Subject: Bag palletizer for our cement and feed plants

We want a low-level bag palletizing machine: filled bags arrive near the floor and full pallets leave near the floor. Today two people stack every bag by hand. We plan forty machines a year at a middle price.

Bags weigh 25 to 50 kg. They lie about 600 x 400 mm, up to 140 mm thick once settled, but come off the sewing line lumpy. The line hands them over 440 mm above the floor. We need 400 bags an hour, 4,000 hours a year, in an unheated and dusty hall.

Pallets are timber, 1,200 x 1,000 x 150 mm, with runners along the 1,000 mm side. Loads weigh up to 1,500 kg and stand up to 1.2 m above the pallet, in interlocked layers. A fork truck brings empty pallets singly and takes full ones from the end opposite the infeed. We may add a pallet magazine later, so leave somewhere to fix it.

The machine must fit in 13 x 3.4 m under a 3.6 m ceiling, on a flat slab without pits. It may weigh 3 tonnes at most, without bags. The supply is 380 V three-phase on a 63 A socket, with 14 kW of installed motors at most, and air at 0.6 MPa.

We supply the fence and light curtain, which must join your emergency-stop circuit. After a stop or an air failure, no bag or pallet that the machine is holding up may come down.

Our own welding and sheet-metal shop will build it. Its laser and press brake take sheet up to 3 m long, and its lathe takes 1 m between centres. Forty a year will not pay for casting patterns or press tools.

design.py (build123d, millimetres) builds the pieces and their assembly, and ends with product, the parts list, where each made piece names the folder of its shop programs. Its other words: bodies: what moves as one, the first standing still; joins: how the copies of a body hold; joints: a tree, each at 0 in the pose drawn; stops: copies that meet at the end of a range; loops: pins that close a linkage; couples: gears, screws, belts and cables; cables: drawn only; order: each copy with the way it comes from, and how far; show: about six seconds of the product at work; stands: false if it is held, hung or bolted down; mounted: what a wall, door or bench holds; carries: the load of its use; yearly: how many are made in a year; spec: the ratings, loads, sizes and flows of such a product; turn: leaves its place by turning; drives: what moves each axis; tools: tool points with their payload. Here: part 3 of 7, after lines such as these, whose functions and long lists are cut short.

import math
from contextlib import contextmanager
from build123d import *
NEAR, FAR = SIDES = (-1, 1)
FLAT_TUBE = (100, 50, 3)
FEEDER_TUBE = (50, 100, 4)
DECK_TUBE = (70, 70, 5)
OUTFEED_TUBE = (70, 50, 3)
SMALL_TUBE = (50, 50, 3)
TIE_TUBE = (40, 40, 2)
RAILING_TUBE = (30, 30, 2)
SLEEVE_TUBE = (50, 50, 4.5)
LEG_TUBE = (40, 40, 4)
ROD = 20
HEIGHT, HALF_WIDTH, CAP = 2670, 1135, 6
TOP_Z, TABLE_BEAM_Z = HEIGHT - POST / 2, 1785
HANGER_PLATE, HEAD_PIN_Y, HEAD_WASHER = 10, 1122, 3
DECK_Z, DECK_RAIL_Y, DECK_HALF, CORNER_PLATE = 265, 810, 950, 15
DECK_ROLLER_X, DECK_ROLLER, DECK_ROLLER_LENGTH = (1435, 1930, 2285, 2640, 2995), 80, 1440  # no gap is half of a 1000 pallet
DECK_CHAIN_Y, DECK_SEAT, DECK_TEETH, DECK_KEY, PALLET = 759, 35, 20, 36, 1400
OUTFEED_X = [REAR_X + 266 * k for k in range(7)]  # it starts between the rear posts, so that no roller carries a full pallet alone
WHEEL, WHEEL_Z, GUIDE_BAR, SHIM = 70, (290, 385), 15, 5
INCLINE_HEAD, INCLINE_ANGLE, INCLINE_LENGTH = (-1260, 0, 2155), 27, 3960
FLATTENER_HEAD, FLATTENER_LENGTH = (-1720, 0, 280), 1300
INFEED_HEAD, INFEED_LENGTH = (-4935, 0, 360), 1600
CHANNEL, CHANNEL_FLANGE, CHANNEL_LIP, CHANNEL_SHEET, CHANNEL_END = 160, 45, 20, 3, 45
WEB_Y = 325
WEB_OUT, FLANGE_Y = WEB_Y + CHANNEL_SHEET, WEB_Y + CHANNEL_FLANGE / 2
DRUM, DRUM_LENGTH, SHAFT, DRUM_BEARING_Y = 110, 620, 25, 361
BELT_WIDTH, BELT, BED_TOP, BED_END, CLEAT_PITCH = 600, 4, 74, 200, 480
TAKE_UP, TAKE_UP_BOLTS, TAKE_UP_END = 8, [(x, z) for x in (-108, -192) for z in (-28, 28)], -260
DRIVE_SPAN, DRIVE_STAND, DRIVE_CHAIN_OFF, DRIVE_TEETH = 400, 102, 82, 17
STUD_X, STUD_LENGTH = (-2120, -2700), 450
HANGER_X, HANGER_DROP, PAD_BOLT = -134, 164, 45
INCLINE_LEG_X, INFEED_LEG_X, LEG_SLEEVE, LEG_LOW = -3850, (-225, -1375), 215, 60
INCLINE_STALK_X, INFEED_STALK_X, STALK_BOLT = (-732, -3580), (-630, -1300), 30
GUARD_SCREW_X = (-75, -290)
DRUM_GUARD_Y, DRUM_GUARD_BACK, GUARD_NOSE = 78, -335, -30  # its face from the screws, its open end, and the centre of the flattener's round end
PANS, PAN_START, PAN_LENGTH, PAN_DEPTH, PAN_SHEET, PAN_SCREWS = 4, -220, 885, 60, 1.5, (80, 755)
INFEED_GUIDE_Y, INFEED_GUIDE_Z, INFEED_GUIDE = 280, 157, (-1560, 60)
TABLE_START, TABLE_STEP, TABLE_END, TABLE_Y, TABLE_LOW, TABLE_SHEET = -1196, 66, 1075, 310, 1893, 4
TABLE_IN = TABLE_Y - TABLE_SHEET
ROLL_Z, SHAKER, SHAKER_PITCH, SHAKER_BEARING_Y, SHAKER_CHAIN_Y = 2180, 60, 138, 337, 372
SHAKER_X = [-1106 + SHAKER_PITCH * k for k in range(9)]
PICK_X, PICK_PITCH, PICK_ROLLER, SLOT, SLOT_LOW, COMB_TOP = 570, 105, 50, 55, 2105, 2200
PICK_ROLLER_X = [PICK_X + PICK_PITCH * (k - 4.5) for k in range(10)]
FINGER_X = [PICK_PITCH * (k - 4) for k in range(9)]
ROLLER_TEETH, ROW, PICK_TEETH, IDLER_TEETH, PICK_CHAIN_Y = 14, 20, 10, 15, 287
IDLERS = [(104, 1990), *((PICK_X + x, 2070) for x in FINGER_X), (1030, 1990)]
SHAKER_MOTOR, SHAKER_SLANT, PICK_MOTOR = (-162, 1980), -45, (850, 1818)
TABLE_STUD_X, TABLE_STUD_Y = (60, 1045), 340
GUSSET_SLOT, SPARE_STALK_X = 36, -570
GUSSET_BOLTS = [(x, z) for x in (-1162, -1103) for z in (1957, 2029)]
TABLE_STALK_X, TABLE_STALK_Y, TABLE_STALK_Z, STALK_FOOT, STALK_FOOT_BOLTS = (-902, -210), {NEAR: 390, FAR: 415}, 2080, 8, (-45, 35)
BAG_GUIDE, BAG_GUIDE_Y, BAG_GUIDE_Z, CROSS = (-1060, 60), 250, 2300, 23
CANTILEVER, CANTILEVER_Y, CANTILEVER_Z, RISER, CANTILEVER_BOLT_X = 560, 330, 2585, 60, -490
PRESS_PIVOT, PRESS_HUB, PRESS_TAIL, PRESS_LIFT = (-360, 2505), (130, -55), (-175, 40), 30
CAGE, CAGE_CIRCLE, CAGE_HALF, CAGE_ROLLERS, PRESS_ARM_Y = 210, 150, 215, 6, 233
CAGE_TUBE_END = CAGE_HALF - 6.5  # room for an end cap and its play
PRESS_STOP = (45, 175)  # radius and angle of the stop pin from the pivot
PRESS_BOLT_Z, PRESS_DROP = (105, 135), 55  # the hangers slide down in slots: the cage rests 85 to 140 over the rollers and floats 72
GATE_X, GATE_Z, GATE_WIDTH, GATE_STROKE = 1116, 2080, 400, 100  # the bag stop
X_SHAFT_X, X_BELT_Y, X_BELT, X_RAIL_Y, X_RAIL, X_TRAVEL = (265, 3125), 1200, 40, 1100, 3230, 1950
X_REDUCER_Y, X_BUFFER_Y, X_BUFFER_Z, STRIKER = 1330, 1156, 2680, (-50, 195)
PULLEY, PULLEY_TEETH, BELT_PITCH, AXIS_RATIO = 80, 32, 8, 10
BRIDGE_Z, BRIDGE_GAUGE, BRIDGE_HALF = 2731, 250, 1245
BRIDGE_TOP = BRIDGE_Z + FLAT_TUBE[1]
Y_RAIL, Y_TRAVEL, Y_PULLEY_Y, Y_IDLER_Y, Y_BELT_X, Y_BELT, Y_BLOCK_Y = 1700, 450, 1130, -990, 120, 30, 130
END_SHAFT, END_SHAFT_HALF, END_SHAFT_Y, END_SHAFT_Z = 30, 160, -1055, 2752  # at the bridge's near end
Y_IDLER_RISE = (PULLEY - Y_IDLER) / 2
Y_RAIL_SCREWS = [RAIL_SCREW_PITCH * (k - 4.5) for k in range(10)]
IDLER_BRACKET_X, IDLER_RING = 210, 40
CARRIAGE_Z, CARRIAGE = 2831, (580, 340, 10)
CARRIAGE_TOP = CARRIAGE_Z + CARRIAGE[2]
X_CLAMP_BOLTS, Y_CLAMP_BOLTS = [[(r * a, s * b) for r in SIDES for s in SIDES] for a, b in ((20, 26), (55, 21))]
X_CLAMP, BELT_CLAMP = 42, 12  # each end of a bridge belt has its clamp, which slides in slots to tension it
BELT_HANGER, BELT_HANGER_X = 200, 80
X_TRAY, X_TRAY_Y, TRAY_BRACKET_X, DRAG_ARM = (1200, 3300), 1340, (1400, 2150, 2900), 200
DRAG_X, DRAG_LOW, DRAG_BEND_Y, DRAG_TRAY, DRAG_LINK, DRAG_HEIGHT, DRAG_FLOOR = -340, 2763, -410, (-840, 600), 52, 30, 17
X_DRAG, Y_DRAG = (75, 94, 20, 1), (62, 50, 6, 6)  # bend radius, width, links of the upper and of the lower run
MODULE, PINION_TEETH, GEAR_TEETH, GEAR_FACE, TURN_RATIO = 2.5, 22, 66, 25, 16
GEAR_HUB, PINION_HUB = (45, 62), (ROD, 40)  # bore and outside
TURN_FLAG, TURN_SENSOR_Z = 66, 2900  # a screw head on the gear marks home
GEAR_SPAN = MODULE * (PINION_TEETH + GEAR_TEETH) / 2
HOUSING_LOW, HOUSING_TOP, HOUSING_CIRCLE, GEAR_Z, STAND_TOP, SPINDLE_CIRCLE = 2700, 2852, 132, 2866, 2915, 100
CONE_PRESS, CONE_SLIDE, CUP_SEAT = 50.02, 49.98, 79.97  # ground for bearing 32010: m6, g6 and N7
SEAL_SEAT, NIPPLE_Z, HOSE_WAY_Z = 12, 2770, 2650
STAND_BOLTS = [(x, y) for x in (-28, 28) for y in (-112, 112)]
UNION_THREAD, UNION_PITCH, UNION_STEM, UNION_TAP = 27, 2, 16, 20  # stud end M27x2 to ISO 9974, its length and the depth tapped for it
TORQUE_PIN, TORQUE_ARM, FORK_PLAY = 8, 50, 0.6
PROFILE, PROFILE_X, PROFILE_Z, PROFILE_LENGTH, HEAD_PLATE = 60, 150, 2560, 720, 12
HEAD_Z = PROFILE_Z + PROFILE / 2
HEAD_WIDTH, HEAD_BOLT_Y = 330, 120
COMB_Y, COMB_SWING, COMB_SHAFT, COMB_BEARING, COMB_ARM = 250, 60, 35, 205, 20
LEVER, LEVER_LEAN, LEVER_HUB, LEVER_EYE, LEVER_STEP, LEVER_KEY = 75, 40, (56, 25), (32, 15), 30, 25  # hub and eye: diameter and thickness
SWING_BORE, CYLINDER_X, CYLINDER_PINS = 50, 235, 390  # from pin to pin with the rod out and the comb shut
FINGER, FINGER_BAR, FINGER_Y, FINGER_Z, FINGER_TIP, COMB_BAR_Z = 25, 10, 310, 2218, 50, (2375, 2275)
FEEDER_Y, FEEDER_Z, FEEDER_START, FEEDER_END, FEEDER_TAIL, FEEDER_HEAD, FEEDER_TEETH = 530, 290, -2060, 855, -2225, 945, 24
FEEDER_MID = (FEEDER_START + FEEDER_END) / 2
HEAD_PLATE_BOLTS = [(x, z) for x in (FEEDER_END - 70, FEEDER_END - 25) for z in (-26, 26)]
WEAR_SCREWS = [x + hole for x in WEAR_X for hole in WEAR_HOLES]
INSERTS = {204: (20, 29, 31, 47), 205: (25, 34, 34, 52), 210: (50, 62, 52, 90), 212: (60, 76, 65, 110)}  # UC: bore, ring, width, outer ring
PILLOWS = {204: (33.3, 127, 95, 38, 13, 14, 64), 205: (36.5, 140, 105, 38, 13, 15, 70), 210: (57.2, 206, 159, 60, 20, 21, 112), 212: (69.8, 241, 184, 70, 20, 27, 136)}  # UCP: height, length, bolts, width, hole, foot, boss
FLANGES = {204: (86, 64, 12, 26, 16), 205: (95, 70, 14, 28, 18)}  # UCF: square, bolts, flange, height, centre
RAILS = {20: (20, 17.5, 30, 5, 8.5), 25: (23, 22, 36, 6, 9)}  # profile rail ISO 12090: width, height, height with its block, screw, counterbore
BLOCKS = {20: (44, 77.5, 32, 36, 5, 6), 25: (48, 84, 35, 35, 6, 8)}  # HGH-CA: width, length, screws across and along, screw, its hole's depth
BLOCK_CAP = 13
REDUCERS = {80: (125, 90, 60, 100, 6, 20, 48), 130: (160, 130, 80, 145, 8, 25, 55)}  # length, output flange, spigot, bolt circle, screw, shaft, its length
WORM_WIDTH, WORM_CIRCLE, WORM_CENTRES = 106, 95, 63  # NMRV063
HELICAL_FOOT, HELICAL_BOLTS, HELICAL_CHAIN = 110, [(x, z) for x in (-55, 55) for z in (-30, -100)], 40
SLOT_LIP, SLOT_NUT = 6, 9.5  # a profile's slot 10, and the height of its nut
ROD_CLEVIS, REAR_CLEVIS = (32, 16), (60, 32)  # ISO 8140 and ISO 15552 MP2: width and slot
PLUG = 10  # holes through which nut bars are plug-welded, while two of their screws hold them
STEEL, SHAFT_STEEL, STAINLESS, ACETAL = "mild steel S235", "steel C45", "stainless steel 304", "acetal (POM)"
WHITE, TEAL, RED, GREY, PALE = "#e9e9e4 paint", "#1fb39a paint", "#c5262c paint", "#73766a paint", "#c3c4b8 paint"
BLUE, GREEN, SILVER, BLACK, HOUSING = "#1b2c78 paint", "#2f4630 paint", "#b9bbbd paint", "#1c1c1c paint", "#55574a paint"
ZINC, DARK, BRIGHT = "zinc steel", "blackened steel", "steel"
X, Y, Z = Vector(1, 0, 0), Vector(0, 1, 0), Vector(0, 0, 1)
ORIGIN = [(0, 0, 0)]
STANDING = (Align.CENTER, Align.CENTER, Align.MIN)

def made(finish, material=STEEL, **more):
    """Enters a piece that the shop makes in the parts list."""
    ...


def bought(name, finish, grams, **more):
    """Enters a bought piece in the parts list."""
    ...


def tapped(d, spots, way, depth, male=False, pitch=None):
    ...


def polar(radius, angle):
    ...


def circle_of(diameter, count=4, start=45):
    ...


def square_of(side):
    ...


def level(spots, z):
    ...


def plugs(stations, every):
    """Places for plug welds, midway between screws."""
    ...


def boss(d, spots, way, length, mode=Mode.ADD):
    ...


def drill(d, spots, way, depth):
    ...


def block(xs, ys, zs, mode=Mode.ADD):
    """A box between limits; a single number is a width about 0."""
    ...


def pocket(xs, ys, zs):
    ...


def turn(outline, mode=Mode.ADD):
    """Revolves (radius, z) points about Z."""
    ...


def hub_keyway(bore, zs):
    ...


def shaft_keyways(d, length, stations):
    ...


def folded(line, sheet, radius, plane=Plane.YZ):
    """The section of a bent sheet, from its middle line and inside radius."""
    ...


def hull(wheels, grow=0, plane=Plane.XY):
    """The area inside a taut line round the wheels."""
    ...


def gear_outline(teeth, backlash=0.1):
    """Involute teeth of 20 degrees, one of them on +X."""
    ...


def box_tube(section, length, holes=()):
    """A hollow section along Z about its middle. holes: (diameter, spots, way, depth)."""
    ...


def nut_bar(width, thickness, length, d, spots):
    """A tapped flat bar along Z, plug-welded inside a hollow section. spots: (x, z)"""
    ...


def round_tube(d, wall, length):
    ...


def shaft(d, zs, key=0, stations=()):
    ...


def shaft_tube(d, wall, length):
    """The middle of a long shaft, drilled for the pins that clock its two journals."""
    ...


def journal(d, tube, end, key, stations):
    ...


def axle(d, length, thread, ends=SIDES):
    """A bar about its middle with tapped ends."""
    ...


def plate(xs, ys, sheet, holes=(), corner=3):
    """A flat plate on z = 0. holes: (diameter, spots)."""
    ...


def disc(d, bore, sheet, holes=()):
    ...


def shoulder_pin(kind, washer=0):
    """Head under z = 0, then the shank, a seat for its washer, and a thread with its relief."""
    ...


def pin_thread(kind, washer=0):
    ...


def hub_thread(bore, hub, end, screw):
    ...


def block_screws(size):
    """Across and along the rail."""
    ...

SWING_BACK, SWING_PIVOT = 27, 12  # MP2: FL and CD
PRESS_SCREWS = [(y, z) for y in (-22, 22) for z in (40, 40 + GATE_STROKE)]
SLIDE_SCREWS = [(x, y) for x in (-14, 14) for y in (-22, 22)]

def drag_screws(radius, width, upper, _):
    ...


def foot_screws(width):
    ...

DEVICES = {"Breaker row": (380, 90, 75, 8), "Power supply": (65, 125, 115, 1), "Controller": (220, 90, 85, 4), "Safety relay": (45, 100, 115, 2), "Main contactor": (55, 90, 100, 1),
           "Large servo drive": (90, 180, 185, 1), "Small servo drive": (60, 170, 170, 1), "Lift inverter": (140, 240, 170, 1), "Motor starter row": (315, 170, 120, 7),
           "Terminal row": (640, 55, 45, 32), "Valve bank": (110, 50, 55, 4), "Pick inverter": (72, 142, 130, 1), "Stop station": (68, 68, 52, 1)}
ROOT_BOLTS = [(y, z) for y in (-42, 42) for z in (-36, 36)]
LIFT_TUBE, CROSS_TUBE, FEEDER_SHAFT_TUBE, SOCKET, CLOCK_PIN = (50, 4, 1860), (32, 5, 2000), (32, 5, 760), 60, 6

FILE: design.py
@made("black plastic", ACETAL)
def make_guide_wheel():
    with BuildPart() as wheel:
        turn([(10, 0), (20, 0), (20, 2.5), (42, 2.5), (42, 9.3), (WHEEL / 2, 9.3), (WHEEL / 2, 28.6), (WHEEL / 2 - 1, 29.6), (10, 29.6)])
    return wheel.part


@made(ZINC, SHAFT_STEEL, threads=pin_thread("wheel"))
def make_wheel_pin():
    return shoulder_pin("wheel")


@made(ZINC, SHAFT_STEEL, threads=pin_thread("head", HEAD_WASHER))
def make_head_pin():
    return shoulder_pin("head", HEAD_WASHER)


@made(ZINC, SHAFT_STEEL, threads=pin_thread("idler"))
def make_idler_pin():
    return shoulder_pin("idler")


@made(ZINC, SHAFT_STEEL, threads=pin_thread("press"))
def make_press_pin():
    return shoulder_pin("press")


@made(ZINC, SHAFT_STEEL, threads=pin_thread("clevis"))
def make_clevis_pin():
    return shoulder_pin("clevis")


@made(ZINC, SHAFT_STEEL, threads=pin_thread("pivot"))
def make_pivot_pin():
    return shoulder_pin("pivot")


@made("#b9b9b0 paint")
def make_deck_roller_tube():
    return round_tube(DECK_ROLLER, 3, DECK_ROLLER_LENGTH)


def roller_end(keyed):
    """Spigot, flange and journal from one bar, so that the only weld is at the tube's rim. The journal's root bears 50 MPa."""
    rim, shoulder, end = DECK_ROLLER_LENGTH / 2, DECK_RAIL_Y - INSERTS[205][2] / 2 - 0.5, DECK_RAIL_Y + 20
    spigot, flange, seat, tip = DECK_ROLLER / 2 - 3.1, DECK_ROLLER / 2 - 1, DECK_SEAT / 2, SHAFT / 2
    with BuildPart() as stub:
        turn([(0, rim - 8), (spigot - 1, rim - 8), (spigot, rim - 7), (spigot, rim), (flange, rim), (flange, rim + 8), (seat + 4, rim + 8), (seat + 1, rim + 10), (seat, rim + 14), (seat, shoulder - 1),
              (seat - 1, shoulder), (tip, shoulder), (tip, end - 1), (tip - 1, end), (0, end)])
        if keyed:
            shaft_keyways(DECK_SEAT, DECK_KEY, [DECK_CHAIN_Y])
    return stub.part


@made("#b9b9b0 paint", SHAFT_STEEL)
def make_deck_journal():
    return roller_end(keyed=False)


@made("#b9b9b0 paint", SHAFT_STEEL)
def make_deck_drive_journal():
    return roller_end(keyed=True)


def motor_plate(xs, sheet):
    """A foot-mounted gear motor slides down in its slots to tension its chain."""
    with BuildPart() as base:
        add(plate(xs, (-130, 0), sheet))
        with BuildSketch(), Locations(*[(x - 5, y) for x, y in HELICAL_BOLTS]):
            SlotCenterToCenter(20, 11)
        extrude(amount=sheet, mode=Mode.SUBTRACT)
    return base.part


@made(TEAL)
def make_deck_motor_plate():
    return motor_plate((-90, 130), 8)


# ---------------------------------------------------------------- outfeed: the deck's rollers on a fixed frame

OUTFEED_MID, OUTFEED_RAIL = (OUTFEED_X[0] + OUTFEED_X[-1]) / 2, OUTFEED_X[-1] - OUTFEED_X[0] + PILLOWS[205][1]
OUTFEED_BOLTS = [x - OUTFEED_MID + s * PILLOWS[205][2] / 2 for x in OUTFEED_X for s in SIDES]
OUTFEED_Z = DECK_Z + (DECK_TUBE[1] - OUTFEED_TUBE[1]) / 2
OUTFEED_LEG = OUTFEED_Z - OUTFEED_TUBE[1] / 2 - 6


@made(TEAL)
def make_outfeed_rail():
    return box_tube(OUTFEED_TUBE, OUTFEED_RAIL, [(d, [(0, OUTFEED_TUBE[1] / 2, z) for z in stations], -Y, OUTFEED_TUBE[2]) for d, stations in ((11, OUTFEED_BOLTS), (PLUG, plugs(OUTFEED_BOLTS, 6)))])


@made(TEAL)
def make_outfeed_nut_bar():
    return nut_bar(25, 10, OUTFEED_RAIL, 10, [(0, z) for z in OUTFEED_BOLTS])


@made(TEAL)
def make_outfeed_leg():
    return box_tube(SMALL_TUBE, OUTFEED_LEG)


# ---------------------------------------------------------------- belt conveyors

INCLINE_SPLICE = -INCLINE_LENGTH / 2  # the sides are butt-welded from two lengths that fit the laser
PAN_X = [PAN_START - k * PAN_LENGTH - x for k in range(PANS) for x in PAN_SCREWS]


def pair(stations, apart):
    return [x + s * apart for x in stations for s in SIDES]


def conveyor_side(side, xs, length, top=(), bottom=()):
    """A lipped channel with the inside of its web on y = 0. top and bottom: (diameter, stations) of holes in the flanges."""
    web, flange = CHANNEL_SHEET / 2, CHANNEL_FLANGE - CHANNEL_SHEET / 2
    edge, lip = (CHANNEL - CHANNEL_SHEET) / 2, CHANNEL / 2 - CHANNEL_LIP
    on = lambda x: xs[0] < x < xs[1]
    bolts = TAKE_UP_BOLTS + [(-length - x, z) for x, z in TAKE_UP_BOLTS]
    if side == FAR:
        top = [*top, (6.6, GUARD_SCREW_X)]
    line = [(flange, -lip), (flange, -edge), (web, -edge), (web, edge), (flange, edge), (flange, lip)]
    with BuildPart() as channel:
        extrude(folded([(side * y, z) for y, z in line], CHANNEL_SHEET, 3, Plane.YZ.offset(xs[0])), xs[1] - xs[0], dir=X)
        drill(11, [(x, 0, z) for x, z in bolts if on(x)], Y * side, CHANNEL_SHEET)
        for up, holes in ((1, top), (-1, bottom)):
            for d, stations in holes:
                drill(d, [(x, side * CHANNEL_FLANGE / 2, up * CHANNEL / 2) for x in stations if on(x)], Z * -up, CHANNEL_SHEET)
    return channel.part


def incline_side(side, xs):
    return conveyor_side(side, xs, INCLINE_LENGTH, top=[(17, [*STUD_X, 2 * STUD_X[1] - STUD_X[0]]), (6.6, pair(INCLINE_STALK_X, STALK_BOLT))], bottom=[(9, pair([HANGER_X, INCLINE_LEG_X], PAD_BOLT)), (6.6, PAN_X)])


def flattener_side(side):
    studs = [(17, [x - FLATTENER_HEAD[0] for x in STUD_X])]
    return conveyor_side(side, (CHANNEL_END - FLATTENER_LENGTH, -CHANNEL_END), FLATTENER_LENGTH, studs, studs)


def infeed_side(side):
    return conveyor_side(side, (CHANNEL_END - INFEED_LENGTH, -CHANNEL_END), INFEED_LENGTH, [(6.6, pair(INFEED_STALK_X, STALK_BOLT))], [(9, pair(INFEED_LEG_X, PAD_BOLT))])


@made(WHITE)
def make_near_upper_incline_side():
    return incline_side(NEAR, (INCLINE_SPLICE, -CHANNEL_END))


@made(WHITE)
def make_far_upper_incline_side():
    return incline_side(FAR, (INCLINE_SPLICE, -CHANNEL_END))


@made(WHITE)
def make_near_lower_incline_side():
    return incline_side(NEAR, (CHANNEL_END - INCLINE_LENGTH, INCLINE_SPLICE))


@made(WHITE)
def make_far_lower_incline_side():
    return incline_side(FAR, (CHANNEL_END - INCLINE_LENGTH, INCLINE_SPLICE))


@made(WHITE)
def make_near_flattener_side():
    return flattener_side(NEAR)


@made(WHITE)
def make_far_flattener_side():
    return flattener_side(FAR)


@made(WHITE)
def make_near_infeed_side():
    return infeed_side(NEAR)


@made(WHITE)
def make_far_infeed_side():
    return infeed_side(FAR)


@made(WHITE)
def make_conveyor_tie():
    return box_tube(TIE_TUBE, 2 * WEB_Y)


@made(WHITE)
def make_incline_bed():
    return plate(INCLINE_LENGTH / 2 - BED_END, 2 * WEB_Y, 2)


@made(WHITE)
def make_flattener_bed():
    return plate(FLATTENER_LENGTH - 2 * BED_END, 2 * WEB_Y, 2)


@made(WHITE)
def make_infeed_bed():
    return plate(INFEED_LENGTH - 2 * BED_END, 2 * WEB_Y, 2)


@made("#6f7478 paint")
def make_incline_pan():
    half = [(TABLE_IN, PAN_SHEET / 2 - PAN_DEPTH), (TABLE_IN, PAN_SHEET / 2), (FLANGE_Y + 12, PAN_SHEET / 2)]
    with BuildPart() as pan:
        extrude(folded([(-y, z) for y, z in half[::-1]] + half, PAN_SHEET, 2), PAN_LENGTH - 1, dir=-X)
        drill(6.6, [(-x, s * FLANGE_Y) for x in PAN_SCREWS for s in SIDES], Z, PAN_SHEET)
    return pan.part


@made(WHITE)
def make_drum_tube():
    return round_tube(DRUM, 4, DRUM_LENGTH)


@made(WHITE)
def make_drum_disc():
    return disc(DRUM - 3, SHAFT + 0.4, 6)


DRUM_CHAIN_Y, SMALL_KEY_IN = WEB_OUT + DRIVE_CHAIN_OFF, 11


@made(WHITE)
def make_head_drum_shaft():
    return shaft(SHAFT, (-DRUM_BEARING_Y - 20, DRUM_CHAIN_Y + 6), 25, [DRUM_CHAIN_Y - SMALL_KEY_IN])


@made(WHITE)
def make_tail_drum_shaft():
    return shaft(SHAFT, (-DRUM_BEARING_Y - 20, DRUM_BEARING_Y + 20))


@made(TEAL)
def make_take_up():
    """About the drum's axis, lying on the web at z = 0."""
    face = -PILLOWS[205][0]
    with BuildPart() as angle:
        extrude(folded([(TAKE_UP_END, TAKE_UP / 2), (face - TAKE_UP / 2, TAKE_UP / 2), (face - TAKE_UP / 2, 54)], TAKE_UP, 10, Plane.XZ), 48, both=True)
        block((face - TAKE_UP, face), 136, (19, 54))
        drill(11, [(face, s * PILLOWS[205][2] / 2, DRUM_BEARING_Y - WEB_OUT) for s in SIDES], -X, TAKE_UP)
        with BuildSketch():
            with Locations(*[(x - 17, z) for x, z in TAKE_UP_BOLTS]):
                SlotOverall(56, 11)
        extrude(amount=TAKE_UP, mode=Mode.SUBTRACT)
    return angle.part


@made(WHITE)
def make_jack_lug():
    return plate(36, (-8, 18), 10, [(8, ORIGIN)])


@made(TEAL)
def make_motor_bracket():
    """A channel welded to the web, along the chain. The gearbox's face is on z = 0 and slides in the slots to tension the chain"""
    with BuildPart() as bracket:
        extrude(folded([(-55.5, -DRIVE_STAND), (-55.5, -2.5), (55.5, -2.5), (55.5, -DRIVE_STAND)], 5, 5), 55, both=True)
        with BuildSketch():
            SlotCenterToCenter(12, 36)
            with Locations(*circle_of(WORM_CIRCLE)):
                SlotCenterToCenter(12, 8.6)
        extrude(amount=-5, mode=Mode.SUBTRACT)
        drill(19, [(0, -60, FLANGE_Y - WEB_OUT - DRIVE_STAND)], Y, 120)  # on the flattener a stud passes here
    return bracket.part


@made(TEAL)
def make_drum_guard():
    with BuildPart() as guard:
        extrude(folded([(-12, 1), (DRUM_GUARD_Y, 1), (DRUM_GUARD_Y, -135)], 2, 2, Plane.YZ.offset(DRUM_GUARD_BACK)), 395, dir=X)
        drill(6.6, [(x, 0, 0) for x in GUARD_SCREW_X], Z, 2)
    return guard.part


@made(TEAL)
def make_flattener_guard():
    """On the channel's flange at z = 0. It runs from the gearbox and curls round the drum's sprocket."""
    radius, edge, back = CHANNEL / 2, CHANNEL_FLANGE / 2 + 1, -DRIVE_SPAN - 50
    with BuildPart() as guard:
        with BuildSketch(Plane.XZ.offset(-edge)):
            with Locations((back, -radius)):
                SlotCenterToCenter(2 * (GUARD_NOSE - back), CHANNEL + 4)
                SlotCenterToCenter(2 * (GUARD_NOSE - back), CHANNEL, mode=Mode.SUBTRACT)
            split(bisect_by=Plane.YZ.offset(back))
        extrude(amount=edge - DRUM_GUARD_Y - 1)
        pocket((back, GUARD_NOSE - 40), (0, CHANNEL), (-CHANNEL - 2, -radius))
        block((GUARD_SCREW_X[1] - 20, GUARD_SCREW_X[0] + 20), (-12, edge), (0, 2))
        drill(6.6, [(x, 0, 0) for x in GUARD_SCREW_X], Z, 2)
    return guard.part


@made(TEAL)
def make_flattener_guard_face():
    radius = CHANNEL / 2
    with BuildPart() as face:
        extrude(hull([(GUARD_NOSE, 0, radius), *((DRUM_GUARD_BACK + 5, -s * (radius - 5), 5) for s in SIDES)]), 2)
    return face.part


@made(WHITE)
def make_guard_nut_bar():
    return nut_bar(20, 6, 245, 6, [(0, x - sum(GUARD_SCREW_X) / 2) for x in GUARD_SCREW_X])


HANGER_Y = TABLE_Y + 6


@made(TEAL)
def make_incline_hanger():
    """Its flange under z = 0, the inside of its web on y = 0."""
    drop = HANGER_DROP - CHANNEL / 2
    with BuildPart() as hanger:
        extrude(folded([(54, -3), (3, -3), (3, -40)], 6, 8), 65, both=True)
        extrude(hull([(-60, -35, 5), (0, -drop, 22), (60, -35, 5)], plane=Plane.XZ), 6, dir=Y)
        drill(12, [(0, 0, -drop)], Y, 6)
        drill(9, [(s * PAD_BOLT, FLANGE_Y - HANGER_Y, 0) for s in SIDES], -Z, 6)
    return hanger.part


INCLINE = Location(INCLINE_HEAD, (0, -INCLINE_ANGLE, 0))
INCLINE_PIVOT = (INCLINE * Pos(HANGER_X, 0, -HANGER_DROP)).position
INCLINE_FOOT = (INCLINE * Pos(INCLINE_LEG_X, 0, -CHANNEL / 2 - 5)).position


@made(TEAL)
def make_gusset():
    """About the incline's pivot."""
    with BuildPart() as gusset:
        extrude(hull([(0, 0, 22), (288, -12, 10), (288, 92, 10), (112, 92, 10)]), 6)
        drill(13, ORIGIN, Z, 6)
        with BuildSketch():
            with Locations(*[(x + 58 - INCLINE_PIVOT.X, z - INCLINE_PIVOT.Z) for x, z in GUSSET_BOLTS[:2]]):
                SlotOverall(140, 11)
        extrude(amount=6, mode=Mode.SUBTRACT)
    return gusset.part


LEG_BOLT_Z = (135, 180)


@made(TEAL)
def make_leg_sleeve():
    return box_tube(SLEEVE_TUBE, LEG_SLEEVE, [(11, [(0, 25, z - 6 - LEG_SLEEVE / 2) for z in LEG_BOLT_Z], -Y, 4.5)])


@made(TEAL)
def make_sleeve_pad():
    return plate(26, (LEG_BOLT_Z[0] - 15, LEG_BOLT_Z[1] + 15), 10, [(10, [(0, z) for z in LEG_BOLT_Z])])


@made(TEAL)
def make_leg_foot():
    with BuildPart() as foot:
        extrude(hull([(-35, -28, 6), (35, -28, 6), (35, 25, 6), (0, 58, 20), (-35, 25, 6)]), 6)
        drill(14, [(0, 56, 0)], Z, 6)
    return foot.part


@made(TEAL)
def make_leg_pad():
    return plate(2 * PAD_BOLT + 28, 46, 5, [(9, [(s * PAD_BOLT, 0) for s in SIDES])])


INFEED_LEG = INFEED_HEAD[2] - CHANNEL / 2 - 5 - LEG_LOW
INCLINE_LEG = 260


@made(TEAL)
def make_infeed_leg():
    return box_tube(LEG_TUBE, INFEED_LEG)


@made(TEAL)
def make_incline_leg():
    """Mitred through its origin."""
    with BuildPart() as leg:
        add(box_tube(LEG_TUBE, 2 * INCLINE_LEG))
        split(bisect_by=Plane.XY.rotated((0, -INCLINE_ANGLE, 0)), keep=Keep.BOTTOM)
    return leg.part


STALK, TALL_STALK, GUIDE_ARM, LONG_GUIDE_ARM = 175, 280, 200, 300


@made(TEAL)
def make_stalk():
    return shaft(ROD, (-STALK / 2, STALK / 2))


@made(TEAL)
def make_tall_stalk():
    return shaft(ROD, (-TALL_STALK / 2, TALL_STALK / 2))


@made(TEAL)
def make_guide_arm():
    return shaft(ROD, (-GUIDE_ARM / 2, GUIDE_ARM / 2))


@made(TEAL)
def make_long_guide_arm():
    return round_tube(ROD, 3, LONG_GUIDE_ARM)


@made(TEAL)
def make_stalk_base():
    return plate(2 * STALK_BOLT + 22, 36, 5, [(6.6, [(s * STALK_BOLT, 0) for s in SIDES])])


ARM_SCREW = 24


@made(TEAL)
def make_guide_pad():
    return plate(40, 72, 6, [(6, [(0, s * ARM_SCREW) for s in SIDES])])


@made(TEAL)
def make_infeed_guide():
    with BuildPart() as guide:
        extrude(folded([(18, -51), (1, -51), (1, 51), (18, 51)], 2, 2, Plane.YZ.offset(INFEED_GUIDE[0])), INFEED_GUIDE[1] - INFEED_GUIDE[0], dir=X)
        drill(6.6, [(x + CROSS, 0, s * ARM_SCREW) for x in INFEED_STALK_X for s in SIDES], Y, 2)
    return guide.part


# ---------------------------------------------------------------- roller table

LEDGE_Z, LEDGE = ROLL_Z - PILLOWS[204][0], 52
TABLE_PAN, TABLE_PAN_Y = (TABLE_START + 2, -480), 285
TABLE_PAN_X = (-1150, -840, -530)
CHAIN_SLOT_X = (375, 978)  # where the pick chain passes the far flange


def table_side(side):
    """Its outside on y = 0: a ledge for the shaker bearings, then the comb that carries the pick-up rollers."""
    half = TABLE_SHEET / 2
    low = [(-42, TABLE_LOW + half), (-half, TABLE_LOW + half)]
    spans = (((TABLE_START, TABLE_STEP - 5), [(-half, LEDGE_Z - half), (LEDGE - TABLE_SHEET, LEDGE_Z - half)]), ((TABLE_STEP - 5, TABLE_END), [(-half, COMB_TOP)]))
    through = lambda d, spots: drill(d, [(x, 0, z) for x, z in spots], Y * -side, TABLE_SHEET)
    with BuildPart() as wall:
        for (x0, x1), line in spans:
            extrude(folded([(side * y, z) for y, z in low + line], TABLE_SHEET, 4, Plane.YZ.offset(x0)), x1 - x0, dir=X)
        pocket((TABLE_STEP - 5, TABLE_STEP), 20, (LEDGE_Z - 14, COMB_TOP))  # bend relief
        with Locations(*[(PICK_X + x, 0, SLOT_LOW) for x in FINGER_X]):
            Box(SLOT, 20, COMB_TOP - SLOT_LOW, align=STANDING, mode=Mode.SUBTRACT)
        with BuildSketch(Plane.XZ):
            with Locations(*[(x, z + GUSSET_SLOT / 2) for x, z in GUSSET_BOLTS]):
                SlotCenterToCenter(GUSSET_SLOT, 11, rotation=90)
            with Locations(*[(x, COMB_TOP) for x in PICK_ROLLER_X]):
                SlotCenterToCenter(2 * (COMB_TOP - ROLL_Z), 6.6, rotation=90)  # the rollers lift out
        extrude(amount=side * TABLE_SHEET, mode=Mode.SUBTRACT)
        if side == FAR:
            through(11, IDLERS[1:])
            for x in CHAIN_SLOT_X:
                pocket((x - 60, x + 60), 100, (TABLE_LOW, TABLE_LOW + 14))
            with BuildSketch(Plane.XZ), Locations(IDLERS[0]):
                SlotCenterToCenter(20, 10.5)  # the first idler tensions the chain
            extrude(amount=TABLE_SHEET, mode=Mode.SUBTRACT)
        drill(6.6, [(x, side * (TABLE_PAN_Y - TABLE_Y), TABLE_LOW) for x in TABLE_PAN_X], Z, TABLE_SHEET)
        through(6.6, [(x + side * off, TABLE_STALK_Z) for x in (*TABLE_STALK_X, SPARE_STALK_X) for off in STALK_FOOT_BOLTS])
        drill(11, [(x, side * (SHAKER_BEARING_Y - TABLE_Y), LEDGE_Z) for x in pair(SHAKER_X, PILLOWS[204][2] / 2)], -Z, TABLE_SHEET)
    return wall.part


@made(WHITE)
def make_near_table_side():
    return table_side(NEAR)


@made(WHITE)
def make_far_table_side():
    return table_side(FAR)


@made(WHITE)
def make_table_tie():
    return box_tube(TIE_TUBE, 2 * TABLE_IN)


PICK_HANGER, PICK_OVERHANG = 8, 52  # the chain stands off the gearbox, to clear the motor's flange
PICK_MOTOR_Y = PICK_CHAIN_Y - PICK_OVERHANG


@made(WHITE)
def make_table_motor_plate():
    """An angle under the far side's flange, with the gearbox's face on z = 0"""
    middle, top = -PICK_HANGER / 2, TABLE_LOW - PICK_HANGER / 2 - PICK_MOTOR[1]
    with BuildPart() as angle:
        extrude(folded([(-55, middle), (top, middle), (top, PICK_MOTOR_Y - TABLE_IN + TABLE_SHEET)], PICK_HANGER, 10), 65, both=True)
        drill(36, ORIGIN, -Z, PICK_HANGER)
        drill(9, level(circle_of(WORM_CIRCLE), 0), -Z, PICK_HANGER)
    return angle.part


@made(WHITE)
def make_table_lug():
    return plate(70, (TABLE_Y - TABLE_STUD_Y, 26), 12, [(17, ORIGIN)])


@made("stainless steel", STAINLESS)
def make_table_pan():
    return plate(TABLE_PAN, 2 * TABLE_IN, 1, [(6.6, [(x, s * TABLE_PAN_Y) for x in TABLE_PAN_X for s in SIDES])])


SHAKER_TUBE, SHAKER_LENGTH = (SHAKER, SHAKER, 2), 590


@made(PALE)
def make_shaker_tube():
    return box_tube(SHAKER_TUBE, SHAKER_LENGTH)


@made(PALE)
def make_shaker_end():
    return plate(SHAKER - 1, SHAKER - 1, 5, [(ROD + 0.4, ORIGIN)], corner=3.5)


@made(PALE)
def make_shaker_shaft():
    return shaft(ROD, (-SHAKER_BEARING_Y - 20, SHAKER_CHAIN_Y + ROW + 4), 25, [SHAKER_CHAIN_Y])


SHAKER_GUARD_Y, SHAKER_GUARD_Z = TABLE_STALK_Y[FAR] - ROD / 2, TABLE_STALK_Z + 35


@made(TEAL)
def make_shaker_guard():
    """Over the shaker rollers' chains, about its screws"""
    top = ROLL_Z + 41 - SHAKER_GUARD_Z
    with BuildPart() as guard:
        extrude(folded([(-1, -18), (-1, top), (-46, top)], 2, 2, Plane.YZ.offset(SHAKER_X[0] - 42)), SHAKER_X[-1] - SHAKER_X[0] + 84, dir=X)
        drill(6.6, [(x, 0, 0) for x in pair(TABLE_STALK_X, ARM_SCREW)], -Y, 2)
    return guard.part


PICK_TUBE = (7 - TABLE_IN, PICK_CHAIN_Y - 17)


@made(ZINC)
def make_pick_tube():
    length = PICK_TUBE[1] - PICK_TUBE[0]
    with BuildPart() as tube:
        add(round_tube(PICK_ROLLER, 2, length))
        drill(6, [(0, PICK_ROLLER / 2, length / 2 - 10)], -Y, PICK_ROLLER)  # for the screws that pin the head
    return tube.part


@made(ZINC)
def make_pick_axle():
    return axle(12, 2 * TABLE_IN, 6)


@made("stainless steel", STAINLESS)
def make_bag_guide():
    """A channel with a flared lead-in."""
    start, end = BAG_GUIDE
    flare = Vector(start, 1) + Vector(polar(150, 165))
    with BuildPart() as guide:
        extrude(folded([(16, -44), (1, -44), (1, 44), (16, 44)], 2, 2, Plane.YZ.offset(start + 12)), end - start - 12, dir=X)
        extrude(folded([(start + 12, 1), (start, 1), flare], 2, 2, Plane.XY), 40, both=True)
        drill(6.6, [(x + CROSS, 0, s * ARM_SCREW) for x in TABLE_STALK_X for s in SIDES], Y, 2)
    return guide.part


@made(TEAL)
def make_stalk_foot():
    return plate((STALK_FOOT_BOLTS[0] - 12, STALK_FOOT_BOLTS[1] + 12), 36, STALK_FOOT, [(6.6, [(x, 0) for x in STALK_FOOT_BOLTS])])


OUTRIGGER = {side: TABLE_STALK_Y[side] + 15 - TABLE_Y - STALK_FOOT for side in SIDES}


@made(TEAL)
def make_near_outrigger():
    return box_tube(RAILING_TUBE, OUTRIGGER[NEAR])


@made(TEAL)
def make_far_outrigger():
    return box_tube(RAILING_TUBE, OUTRIGGER[FAR])


@made(WHITE)
def make_gate_post():
    return plate(76, (25, GATE_Z - TABLE_BEAM_Z), 10, [(6, PRESS_SCREWS)])


@made("stainless steel", STAINLESS)
def make_bag_stop():
    """It rises behind the last roller to stop the bag, and sinks to let the gripper carry it out"""
    face = TABLE_END - GATE_X + 2
    with BuildPart() as gate:
        extrude(folded([(24, 2), (face, 2), (face, COMB_TOP - GATE_Z - 5)], 4, 4, Plane.XZ), GATE_WIDTH / 2, both=True)
        drill(6.6, level(SLIDE_SCREWS, 0), Z, 4)
    return gate.part


# ---------------------------------------------------------------- press rollers

CANTILEVER_ARM = CANTILEVER - SMALL_TUBE[0] - 8


@made(WHITE)
def make_cantilever_root():
    return plate(112, 104, 8, [(9, ROOT_BOLTS + [(0, CANTILEVER_Z - TOP_Z)])])


@made(WHITE)
def make_cantilever_arm():
    return box_tube(SMALL_TUBE, CANTILEVER_ARM, [(11, [(SMALL_TUBE[0] / 2, 0, CANTILEVER_BOLT_X + 8 + CANTILEVER_ARM / 2)], -X, SMALL_TUBE[0])])


@made(WHITE)
def make_cantilever_bar():
    return box_tube(SMALL_TUBE, 2 * CANTILEVER_Y + SMALL_TUBE[0])


@made(WHITE)
def make_cantilever_riser():
    return box_tube(SMALL_TUBE, RISER)


@made(WHITE)
def make_press_lug():
    top = CANTILEVER_Z + SMALL_TUBE[1] / 2 + RISER - PRESS_PIVOT[1]
    low, high = PRESS_BOLT_Z[0] - PRESS_DROP, PRESS_BOLT_Z[1]
    with BuildPart() as lug:
        add(plate(40, (low - 18, top), 8))
        with BuildSketch(), Locations((0, (low + high) / 2)):
            SlotCenterToCenter(high - low, 10.5, rotation=90)
        extrude(amount=8, mode=Mode.SUBTRACT)
    return lug.part


@made(WHITE)
def make_press_hanger():
    with BuildPart() as hanger:
        extrude(hull([(0, 0, 18), (*polar(*PRESS_STOP), 16)]), 8)
        block(30, (0, PRESS_BOLT_Z[1] + 18), (0, 8))
        drill(10.2, [(0, 0), polar(*PRESS_STOP), *((0, z) for z in PRESS_BOLT_Z)], Z, 8)
    return hanger.part


@made(TEAL)
def make_press_arm():
    """About its pivot; the curved slot limits its lift."""
    with BuildPart() as arm:
        with BuildSketch():
            add(hull([(*PRESS_TAIL, 14), (0, 0, 25)]))
            add(hull([(0, 0, 25), (*PRESS_HUB, 64)]))
            add(hull([(0, 0, 24), (*polar(PRESS_STOP[0], PRESS_STOP[1] - PRESS_LIFT), 18), (*polar(*PRESS_STOP), 18)]))
            Circle(7, mode=Mode.SUBTRACT)
            SlotArc(Edge.make_three_point_arc(*[polar(PRESS_STOP[0], PRESS_STOP[1] - PRESS_LIFT * k / 2) for k in range(3)]), 14, mode=Mode.SUBTRACT)
            with Locations(PRESS_TAIL):
                Circle(5.5, mode=Mode.SUBTRACT)
            with Locations(PRESS_HUB):
                Circle(12, mode=Mode.SUBTRACT)
                with Locations(*square_of(FLANGES[204][1])):
                    Circle(5, mode=Mode.SUBTRACT)
        extrude(amount=10)
    return arm.part


@made(TEAL)
def make_press_tie():
    return axle(25, 2 * PRESS_ARM_Y, 10)


@made(TEAL)
def make_cage_disc():
    return disc(CAGE, ROD + 0.4, 6, [(6.6, circle_of(CAGE_CIRCLE, CAGE_ROLLERS, 0))])


@made(TEAL)
def make_cage_shaft():
    return shaft(ROD, (-PRESS_ARM_Y - 47, PRESS_ARM_Y + 47))


@made(ZINC)
def make_cage_tube():
    return round_tube(PICK_ROLLER, 2, 2 * CAGE_TUBE_END)


@made(ZINC)
def make_cage_axle():
    return axle(12, 2 * CAGE_HALF, 6)


# ---------------------------------------------------------------- gantry

@made(SILVER)
def make_cross_tube():
    return shaft_tube(*CROSS_TUBE)


@made(SILVER)
def make_cross_journal():
    return journal(*CROSS_JOURNAL, 36, [X_BELT_Y])

COUPLING, COUPLING_Y = 70, X_REDUCER_Y - REDUCERS[130][-1] - 1
CROSS_JOURNAL, CROSS_DRIVE_JOURNAL = (SHAFT, CROSS_TUBE, X_BELT_Y + 24), (SHAFT, CROSS_TUBE, COUPLING_Y - 1)


@made(SILVER)
def make_cross_drive_journal():
    return journal(*CROSS_DRIVE_JOURNAL, 36, [X_BELT_Y, COUPLING_Y - 22])


@bought("flexible double-disc shaft coupling 68 x 70, 150 N m, bores 25 with keyway", DARK, 1100, threads=hub_thread(25, 68, -13, 6))
def make_coupling():
    with BuildPart() as sleeve:
        add(round_tube(68, 21.5, COUPLING))
        hub_keyway(SHAFT, COUPLING)
        drill(6, [(0, 0, -20)], Y, 35)
    return sleeve.part


BRIDGE_END = 2 * BRIDGE_GAUGE + FLAT_TUBE[0]
DRAG_ARM_X = SMALL_TUBE[0] / 2 - BRIDGE_GAUGE
X_DRAG_BEND, X_DRAG_LOW = PICK_X + DRAG_ARM_X + drag_screws(*X_DRAG)[0][0], BRIDGE_TOP + SMALL_TUBE[1] + DRAG_HEIGHT / 2 - 2 * X_DRAG[0]
X_DRAG_FOOT, Y_DRAG_FOOT = X_DRAG_BEND - DRAG_LINK * (X_DRAG[3] - 0.5), DRAG_BEND_Y + DRAG_LINK * (Y_DRAG[3] - 0.5)
X_TRAY_Z, Y_DRAG_SEAT = X_DRAG_LOW - DRAG_FLOOR, DRAG_LOW + 2 * Y_DRAG[0] - DRAG_HEIGHT / 2


@made(TEAL)
def make_bridge_beam():
    width, height, wall = FLAT_TUBE
    return box_tube(FLAT_TUBE, 2 * (BRIDGE_HALF - SMALL_TUBE[0]), [
        *[(d, [(x, up * height / 2, s * X_RAIL_Y + z) for s in SIDES for z, x in block_screws(25)], Y * -up, wall) for d, up in ((6.6, -1), (13, 1))],
        *[(d, [(0, height / 2, z) for z in stations], -Y, wall) for d, stations in ((5.5, Y_RAIL_SCREWS), (PLUG, plugs(Y_RAIL_SCREWS, 4)))]])


@made(TEAL)
def make_bridge_nut_bar():
    return nut_bar(20, 8, 2 * Y_RAIL_SCREWS[-1] + 40, 5, [(0, z) for z in Y_RAIL_SCREWS])


@made(TEAL)
def make_bridge_end():
    return box_tube(SMALL_TUBE, BRIDGE_END)


def block_riser(size, width, height):
    """Between a guide block and what it carries, on y = 0."""
    with BuildPart() as riser:
        block(width, (0, height), BLOCKS[size][1] - 2 * BLOCK_CAP)
        drill(1.1 * BLOCKS[size][4], [(x, height, z) for x, z in block_screws(size)], -Y, height)
    return riser.part


@made("aluminium", "aluminium 6061-T6")
def make_bridge_riser():
    return block_riser(25, 50, BRIDGE_Z - HEIGHT - RAILS[25][2])


@made("aluminium", "aluminium 6061-T6")
def make_carriage_riser():
    return block_riser(20, 45, CARRIAGE_Z - BRIDGE_TOP - RAILS[20][2])


@made(TEAL)
def make_striker():
    with BuildPart() as bar:  # it meets the shock absorbers
        block(15, (0, 35), STRIKER)
    return bar.part


DRAG_ARM_Y = BRIDGE_HALF - SMALL_TUBE[0] + DRAG_ARM / 2


@made(TEAL)
def make_drag_arm():
    _, height, wall = SMALL_TUBE
    return box_tube(SMALL_TUBE, DRAG_ARM, [(d, [(0, up * height / 2, X_TRAY_Y - DRAG_ARM_Y + z) for *_, z in drag_screws(*X_DRAG)], Y * -up, wall) for d, up in ((5.5, -1), (11, 1))])


X_BELT_TOP = TOP_Z + PULLEY / 2 + BELT


@made(TEAL)
def make_belt_hanger():
    """On the back of the belt at z = 0."""
    reach = BRIDGE_HALF - X_BELT_Y + 2.5
    with BuildPart() as hanger:
        extrude(folded([(-56, 2.5), (reach, 2.5), (reach, BRIDGE_Z + 30 - X_BELT_TOP)], 5, 5), BELT_HANGER / 2, both=True)
        with BuildSketch():
            with Locations((-X_CLAMP, 0), (X_CLAMP, 0)), Locations(*X_CLAMP_BOLTS):
                SlotCenterToCenter(BELT_PITCH, 6.6)
        extrude(amount=5, mode=Mode.SUBTRACT)
    return hanger.part


CLAMP_BLOCK = PULLEY / 2 - CARRIAGE[2]


@made("aluminium", "aluminium 6061-T6")
def make_belt_block():
    with BuildPart() as riser:
        block(140, 60, (0, CLAMP_BLOCK))
        drill(6.6, level(Y_CLAMP_BOLTS, 0), Z, CLAMP_BLOCK)
    return riser.part


@made(TEAL)
def make_idler_bracket():
    low = BRIDGE_TOP - CARRIAGE_Z
    with BuildPart() as bracket:
        with BuildSketch():
            add(hull([(-85, low + 5, 5), (85, low + 5, 5), (85, 45, 5), (-85, 15, 5)]))
            with Locations((0, Y_IDLER_RISE)):
                SlotOverall(60, 11, mode=Mode.SUBTRACT)
        extrude(amount=6)
    return bracket.part


BRIDGE_IN, BRIDGE_END_IN = BRIDGE_GAUGE - FLAT_TUBE[0] / 2, BRIDGE_HALF - SMALL_TUBE[0]


@made(ZINC)
def make_idler_axle():
    return axle(ROD, 2 * IDLER_BRACKET_X, 10)


def end_shaft_outline():
    """The pulley runs between a shoulder and a collar."""
    body, seat, shoulder, end = END_SHAFT / 2, ROD / 2 - 0.02, Y_BELT_X - IDLER_RING / 2 - 0.2, END_SHAFT_HALF
    return [(0, -end), (body - 1, -end), (body, 1 - end), (body, shoulder - 1), (body - 1, shoulder), (seat, shoulder), (seat, end - 1), (seat - 1, end), (0, end)]


@made(ZINC)
def make_bridge_end_shaft():
    with BuildPart() as bar:
        turn(end_shaft_outline())
        for end in SIDES:
            drill(10, [(0, 0, end * END_SHAFT_HALF)], Z * -end, 25)
    return bar.part


@made(TEAL)
def make_end_shaft_bracket():
    return plate((-BRIDGE_END_IN - END_SHAFT_Y, 22), 50, 6, [(11, ORIGIN)])


@made(TEAL)
def make_carriage_motor_plate():
    """Notched over the bridge's far end"""
    _, _, spigot, bolts, *_ = REDUCERS[80]
    reach, low = BRIDGE_END_IN - Y_PULLEY_Y, BRIDGE_TOP - CARRIAGE_Z
    with BuildPart() as mount:
        with BuildSketch():
            Polygon((-55, low - 35), (reach, low - 35), (reach, low), (reach + 45, low), (reach - 10, 52), (-55, 52), align=None)
        extrude(amount=6)
        drill(spigot + 0.3, ORIGIN, Z, 6)
        drill(6.6, level(circle_of(bolts), 0), Z, 6)
    return mount.part


def cable_tray(width, span, foot):
    """Along X, about the drag chain's foot."""
    wall = width / 2 + 14
    with BuildPart() as tray:
        extrude(folded([(-wall, 30), (-wall, -1), (wall, -1), (wall, 30)], 2, 2, Plane.YZ.offset(span[0] - foot)), span[1] - span[0], dir=X)
        drill(5.5, foot_screws(width), -Z, 2)
    return tray.part


@made(TEAL)
def make_drag_tray():
    return cable_tray(Y_DRAG[1], DRAG_TRAY, Y_DRAG_FOOT)


@made(TEAL)
def make_bridge_drag_tray():
    return cable_tray(X_DRAG[1], X_TRAY, X_DRAG_FOOT)


@made(WHITE)
def make_tray_bracket():
    """From the top rail's face, out between the belt's runs and up to the tray"""
    middle, top = X_TRAY_Y - HALF_WIDTH, X_TRAY_Z - 2 - TOP_Z
    with BuildPart() as bracket:
        with BuildSketch():
            Polygon((0, -33), (middle - 20, -33), (middle + 50, top - 15), (middle + 50, top), (middle - 50, top), (middle - 50, -9), (0, -9), align=None)
        extrude(amount=6)
    return bracket.part


@made(GREY)
def make_drag_bracket():
    """Under the chain's moving end at z = 0."""
    edge = -DRAG_X - CARRIAGE[0] / 2 - 1.5
    with BuildPart() as bracket:
        extrude(folded([(-30, -1.5), (edge, -1.5), (edge, CARRIAGE_Z - Y_DRAG_SEAT)], 3, 3, Plane.XZ), 20, both=True)
        drill(5.5, [(z, 0, 0) for *_, z in drag_screws(*Y_DRAG)], -Z, 3)
    return bracket.part


Y_BLOCKS = [(a * BRIDGE_GAUGE, b * Y_BLOCK_Y) for a in SIDES for b in SIDES]
Y_BLOCK_SCREWS = [(x + a, y + b) for x, y in Y_BLOCKS for a, b in block_screws(20)]


@made(GREY)
def make_carriage_plate():
    return plate(*CARRIAGE, [(110.2, ORIGIN), (8, circle_of(HOUSING_CIRCLE, 6, 30) + [(x - GEAR_SPAN, y) for x, y in STAND_BOLTS]), (6, [(Y_BELT_X + b, a) for a, b in Y_CLAMP_BOLTS]),
                             (5.5, Y_BLOCK_SCREWS)], corner=10)


HOUSING_LENGTH = HOUSING_TOP - HOUSING_LOW


@made(DARK, SHAFT_STEEL)
def make_spindle_housing():
    """Seats for two 32010 cups, back to back, and for a seal outside each"""
    top, flange, seat = HOUSING_LENGTH, CARRIAGE_TOP - HOUSING_LOW, CUP_SEAT / 2
    with BuildPart() as housing:
        turn([(41, -SEAL_SEAT), (54, -SEAL_SEAT), (55, 1 - SEAL_SEAT), (55, flange), (75, flange), (75, top), (48, top), (48, top + SEAL_SEAT), (41, top + SEAL_SEAT),
              (seat, top + SEAL_SEAT - 1), (seat, top - 20), (35, top - 20), (35, 20), (seat, 20), (seat, 1 - SEAL_SEAT)])
        drill(6, [(0, 55, NIPPLE_Z - HOUSING_LOW)], -Y, 25)
        drill(9, level(circle_of(HOUSING_CIRCLE, 6, 30), top), -Z, top - flange)
    return housing.part


SPINDLE_Z = HEAD_Z + HEAD_PLATE
SPINDLE_STEPS = [z - SPINDLE_Z for z in (HOUSING_LOW, HOUSING_TOP - 1, GEAR_Z + GEAR_FACE - 3, GEAR_Z + GEAR_FACE + 14)]
SPINDLE_KEY_Z, SPINDLE_TOP = SPINDLE_STEPS[1] + 19, SPINDLE_Z + SPINDLE_STEPS[3]


@made(DARK, SHAFT_STEEL, threads=tapped(40, [(0, 0, SPINDLE_STEPS[3])], -Z, 14, male=True, pitch=1.5) + tapped(UNION_THREAD, [(0, 0, SPINDLE_STEPS[3])], -Z, UNION_TAP, pitch=UNION_PITCH))
def make_spindle():
    """Hollow for the gripper's hose and cable, which turn with it from the rotary union in its end, and leave at its side. The lower cone is pressed on, the upper one slides for the nut to preload"""
    journal, seat, relief, top = SPINDLE_STEPS
    with BuildPart() as spindle:
        turn([(12.5, -5), (19.4, -5), (19.9, -4.5), (19.9, 0), (60, 0), (60, 14), (31, 14), (31, journal - 2), (30, journal), (CONE_PRESS / 2, journal), (CONE_PRESS / 2, journal + 21), (CONE_SLIDE / 2, journal + 22), (CONE_SLIDE / 2, seat - 1),
              (24, seat), (22.48, seat), (22.48, relief - 1), (21.5, relief), (18.8, relief), (18.8, relief + 3), (20, relief + 3), (20, top - 1), (19, top), (12.5, top)])
        with Locations((0, 0, top)):
            CounterSinkHole(UNION_THREAD / 2, UNION_THREAD / 2 + 0.5, UNION_TAP, 90)
        shaft_keyways(45, 32, [SPINDLE_KEY_Z])
        drill(22, [(0, 0, HOSE_WAY_Z - SPINDLE_Z)], Y, 31)
        drill(9, level(circle_of(SPINDLE_CIRCLE, 6, 0), 0), Z, 14)
    return spindle.part


@made(DARK, SHAFT_STEEL)
def make_turn_gear():
    with BuildPart() as gear:
        extrude(gear_outline(GEAR_TEETH), GEAR_FACE, dir=Z)
        boss(GEAR_HUB[1], ORIGIN, -Z, GEAR_Z - HOUSING_TOP)
        drill(GEAR_HUB[0], [(0, 0, GEAR_FACE)], -Z, 50)
        hub_keyway(GEAR_HUB[0], 100)
        drill(8, [(0, TURN_FLAG, 0)], Z, GEAR_FACE)
    return gear.part


@made(DARK, SHAFT_STEEL)
def make_turn_pinion():
    with BuildPart() as pinion:
        extrude(gear_outline(PINION_TEETH), GEAR_FACE, dir=Z)
        boss(PINION_HUB[1], ORIGIN, Z, GEAR_FACE + 14)
        drill(ROD, ORIGIN, Z, 50)
        hub_keyway(ROD, 100)
        drill(6, [(0, 0, GEAR_FACE + 7)], Y, 20)
    return pinion.part


@made(GREY)
def make_turn_motor_stand():
    """Its fork holds the rotary union's torque pin, and leaves the case free to follow the spindle"""
    _, _, spigot, bolts, *_ = REDUCERS[80]
    foot, pin_x = CARRIAGE_TOP - STAND_TOP + 2.5, GEAR_SPAN - TORQUE_ARM
    with BuildPart() as stand:
        extrude(folded([(-128, foot), (-78, foot), (-78, -2.5), (78, -2.5), (78, foot), (128, foot)], 5, 5), 46, both=True)
        with BuildSketch():
            RectangleRounded(pin_x + TORQUE_PIN, 30, 3, align=(Align.MIN, Align.CENTER))
            with Locations((pin_x + TORQUE_PIN, 0)):
                SlotOverall(4 * TORQUE_PIN, TORQUE_PIN + FORK_PLAY, mode=Mode.SUBTRACT)
        extrude(amount=-5)
        drill(spigot + 0.3, ORIGIN, -Z, 5)
        drill(6.6, level(circle_of(bolts), 0), -Z, 5)
        drill(9, level(STAND_BOLTS, foot + 2.5), -Z, 5)
    return stand.part


# ---------------------------------------------------------------- gripper

COMB_Z = PROFILE_Z - PROFILE / 2 - PILLOWS[COMB_BEARING][0]
LEVER_PIN = polar(LEVER, 90 - LEVER_LEAN)
LEVER_FACE = CYLINDER_X + LEVER_EYE[1] / 2
CYLINDER_Y, CYLINDER_Z = COMB_Y + LEVER_PIN[0] - CYLINDER_PINS, COMB_Z + LEVER_PIN[1]
HEAD_VALVE_Y, HEAD_HOLE = 115, (90, 75)
HEAD_BOLTS = [(a * PROFILE_X, b * HEAD_BOLT_Y) for a in SIDES for b in SIDES]
COMB_BOLT_Y = pair([COMB_Y], PILLOWS[COMB_BEARING][2] / 2)
PROFILE_SLOT = [(5, 0), (5, SLOT_LIP), (10, SLOT_LIP), (10, 14), (5, 19)]  # half of a slot 10: across, and depth


@made(GREY)
def make_head_plate():
    """An ear reaches over each profile, for a cylinder's lug."""
    valves = [(0, HEAD_VALVE_Y + s * (DEVICES["Valve bank"][1] / 2 + 10)) for s in SIDES]
    with BuildPart() as head:
        with BuildSketch():
            RectangleRounded(2 * PROFILE_X + PROFILE, HEAD_WIDTH, 10)
            with Locations(*[(s * (CYLINDER_X - 30), s * CYLINDER_Y) for s in SIDES]):
                RectangleRounded(110, 60, 10)
        extrude(amount=HEAD_PLATE)
        for d, spots in ((40, [(0, 0)]), (8, circle_of(SPINDLE_CIRCLE, 6, 0)), (5, valves), (36, [(s * HEAD_HOLE[0], HEAD_HOLE[1]) for s in SIDES]), (11, HEAD_BOLTS)):
            drill(d, level(spots, 0), Z, HEAD_PLATE)
    return head.part


def four_ways(points):
    return [[(c * x - s * y, s * x + c * y) for x, y in points] for c, s in ((1, 0), (0, 1), (-1, 0), (0, -1))]


def profile_outline():
    half = PROFILE / 2
    slot = [(x, half - depth) for x, depth in PROFILE_SLOT]
    return sum(four_ways([(half, half - 2), (half - 2, half), *slot, *((-x, y) for x, y in slot[::-1])]), [])


def profile_cavities():
    return [*four_ways([(x + PROFILE / 3, y + PROFILE / 3) for x, y in ((-7, -7), (7, -7), (7, 7), (-7, 7))]), circle_of(12, 12, 0)]


@made("aluminium", "aluminium 6063-T6")
def make_head_profile():
    with BuildPart() as profile:
        with BuildSketch():
            Polygon(*profile_outline(), align=None)
            for cavity in profile_cavities():
                Polygon(*cavity, align=None, mode=Mode.SUBTRACT)
        extrude(amount=PROFILE_LENGTH / 2, both=True)
    return profile.part


CYLINDER_LUG = REAR_CLEVIS[1] - 2


@made(GREY)
def make_cylinder_lug():
    with BuildPart() as lug:
        block(CYLINDER_LUG, 30, (-15, HEAD_Z - CYLINDER_Z))
        drill(SWING_PIVOT, [(-CYLINDER_LUG / 2, 0, 0)], X, CYLINDER_LUG)
    return lug.part


@made(GREY)
def make_comb_shaft():
    """Its shoulders stand between the bearings' rings, and its keyway points along the crank."""
    body, seat, shoulder = COMB_SHAFT / 2, SHAFT / 2 - 0.02, PROFILE_X - INSERTS[COMB_BEARING][2] / 2 - 1
    start, end = -PROFILE_X - 22, LEVER_FACE + 3.5
    with BuildPart() as bar:
        turn([(0, start), (seat - 1, start), (seat, start + 1), (seat, -shoulder), (body - 1, -shoulder), (body, 1 - shoulder),
              (body, shoulder - 1), (body - 1, shoulder), (seat, shoulder), (seat, end - 1), (seat - 1, end), (0, end)])
        shaft_keyways(SHAFT, LEVER_KEY, [LEVER_FACE - LEVER_HUB[1] / 2])
    return bar.part


COMB_BACK = FINGER_Y - FINGER_BAR / 2 - COMB_Y


@made(GREY)
def make_comb_arm():
    """About the shaft, X outward and Y up. Its back runs down the inside of a finger."""
    low = COMB_BAR_Z[1] - FINGER / 2 - COMB_Z
    with BuildPart() as arm:
        with BuildSketch():
            with BuildLine():
                Polyline((COMB_BACK - 28, -95), (COMB_BACK - 12, low), (COMB_BACK, low), (COMB_BACK, -95), (COMB_BACK + 12, -85))
                RadiusArc((COMB_BACK + 12, -85), (15, 22), -125)
                Line((15, 22), (0, -22))
                RadiusArc((0, -22), (COMB_BACK - 28, -95), 90)
            make_face()
            Circle(COMB_SHAFT / 2 + 12)
            Circle(COMB_SHAFT / 2 + 0.2, mode=Mode.SUBTRACT)
        extrude(amount=COMB_ARM, dir=Z)
    return arm.part


def lever_blank():
    with BuildPart() as blank:
        extrude(hull([(0, 0, LEVER_HUB[0] / 2), (LEVER, 0, LEVER_EYE[0] / 2)]), LEVER_HUB[1])
    return blank.part


@made(GREY)
def make_comb_lever():
    """The upward crank on the shaft's end, along X; its eye is thinned for the rod's clevis."""
    (d, thick), (eye, thin) = LEVER_HUB, LEVER_EYE
    with BuildPart() as lever:
        add(lever_blank())
        drill(SHAFT, ORIGIN, Z, thick)
        pocket((LEVER_STEP, LEVER + eye), d, (thin, thick))
        hub_keyway(SHAFT, (0, thick))
        drill(16, [(LEVER, 0, 0)], Z, thin)
        drill(10, [(0, 0, thick / 2)], Y, d)
    return lever.part


@made(GREY)
def make_comb_bar():
    with BuildPart() as bar:
        Box(FINGER_BAR, FINGER, 2 * FINGER_X[-1] + FINGER)
    return bar.part


FINGER_BEND = 15


@made(GREY)
def make_finger():
    """About the corner of its middle line."""
    with BuildPart() as finger:
        extrude(folded([(0, COMB_BAR_Z[0] + 12 - FINGER_Z), (0, 0), (FINGER_TIP - FINGER_Y, 0)], FINGER_BAR, FINGER_BEND - FINGER_BAR / 2), FINGER / 2, both=True)
    return finger.part


# ---------------------------------------------------------------- pallet feeder

@made(WHITE)
def make_feeder_rail():
    width, height, wall = FEEDER_TUBE
    return box_tube(FEEDER_TUBE, FEEDER_END - FEEDER_START, [(11, [(width / 2, z, x - FEEDER_MID) for x, z in HEAD_PLATE_BOLTS], -X, width), (4, [(0, height / 2, z) for z in WEAR_SCREWS], -Y, wall)])


@made(WHITE)
def make_feeder_nut_plate():
    return plate((-88, -5), 82, 10, [(10, [(x - FEEDER_END, z) for x, z in HEAD_PLATE_BOLTS])])


WEAR_STRIP, WEAR_SINK = 12, 8.96  # for the head of ISO 10642 M4
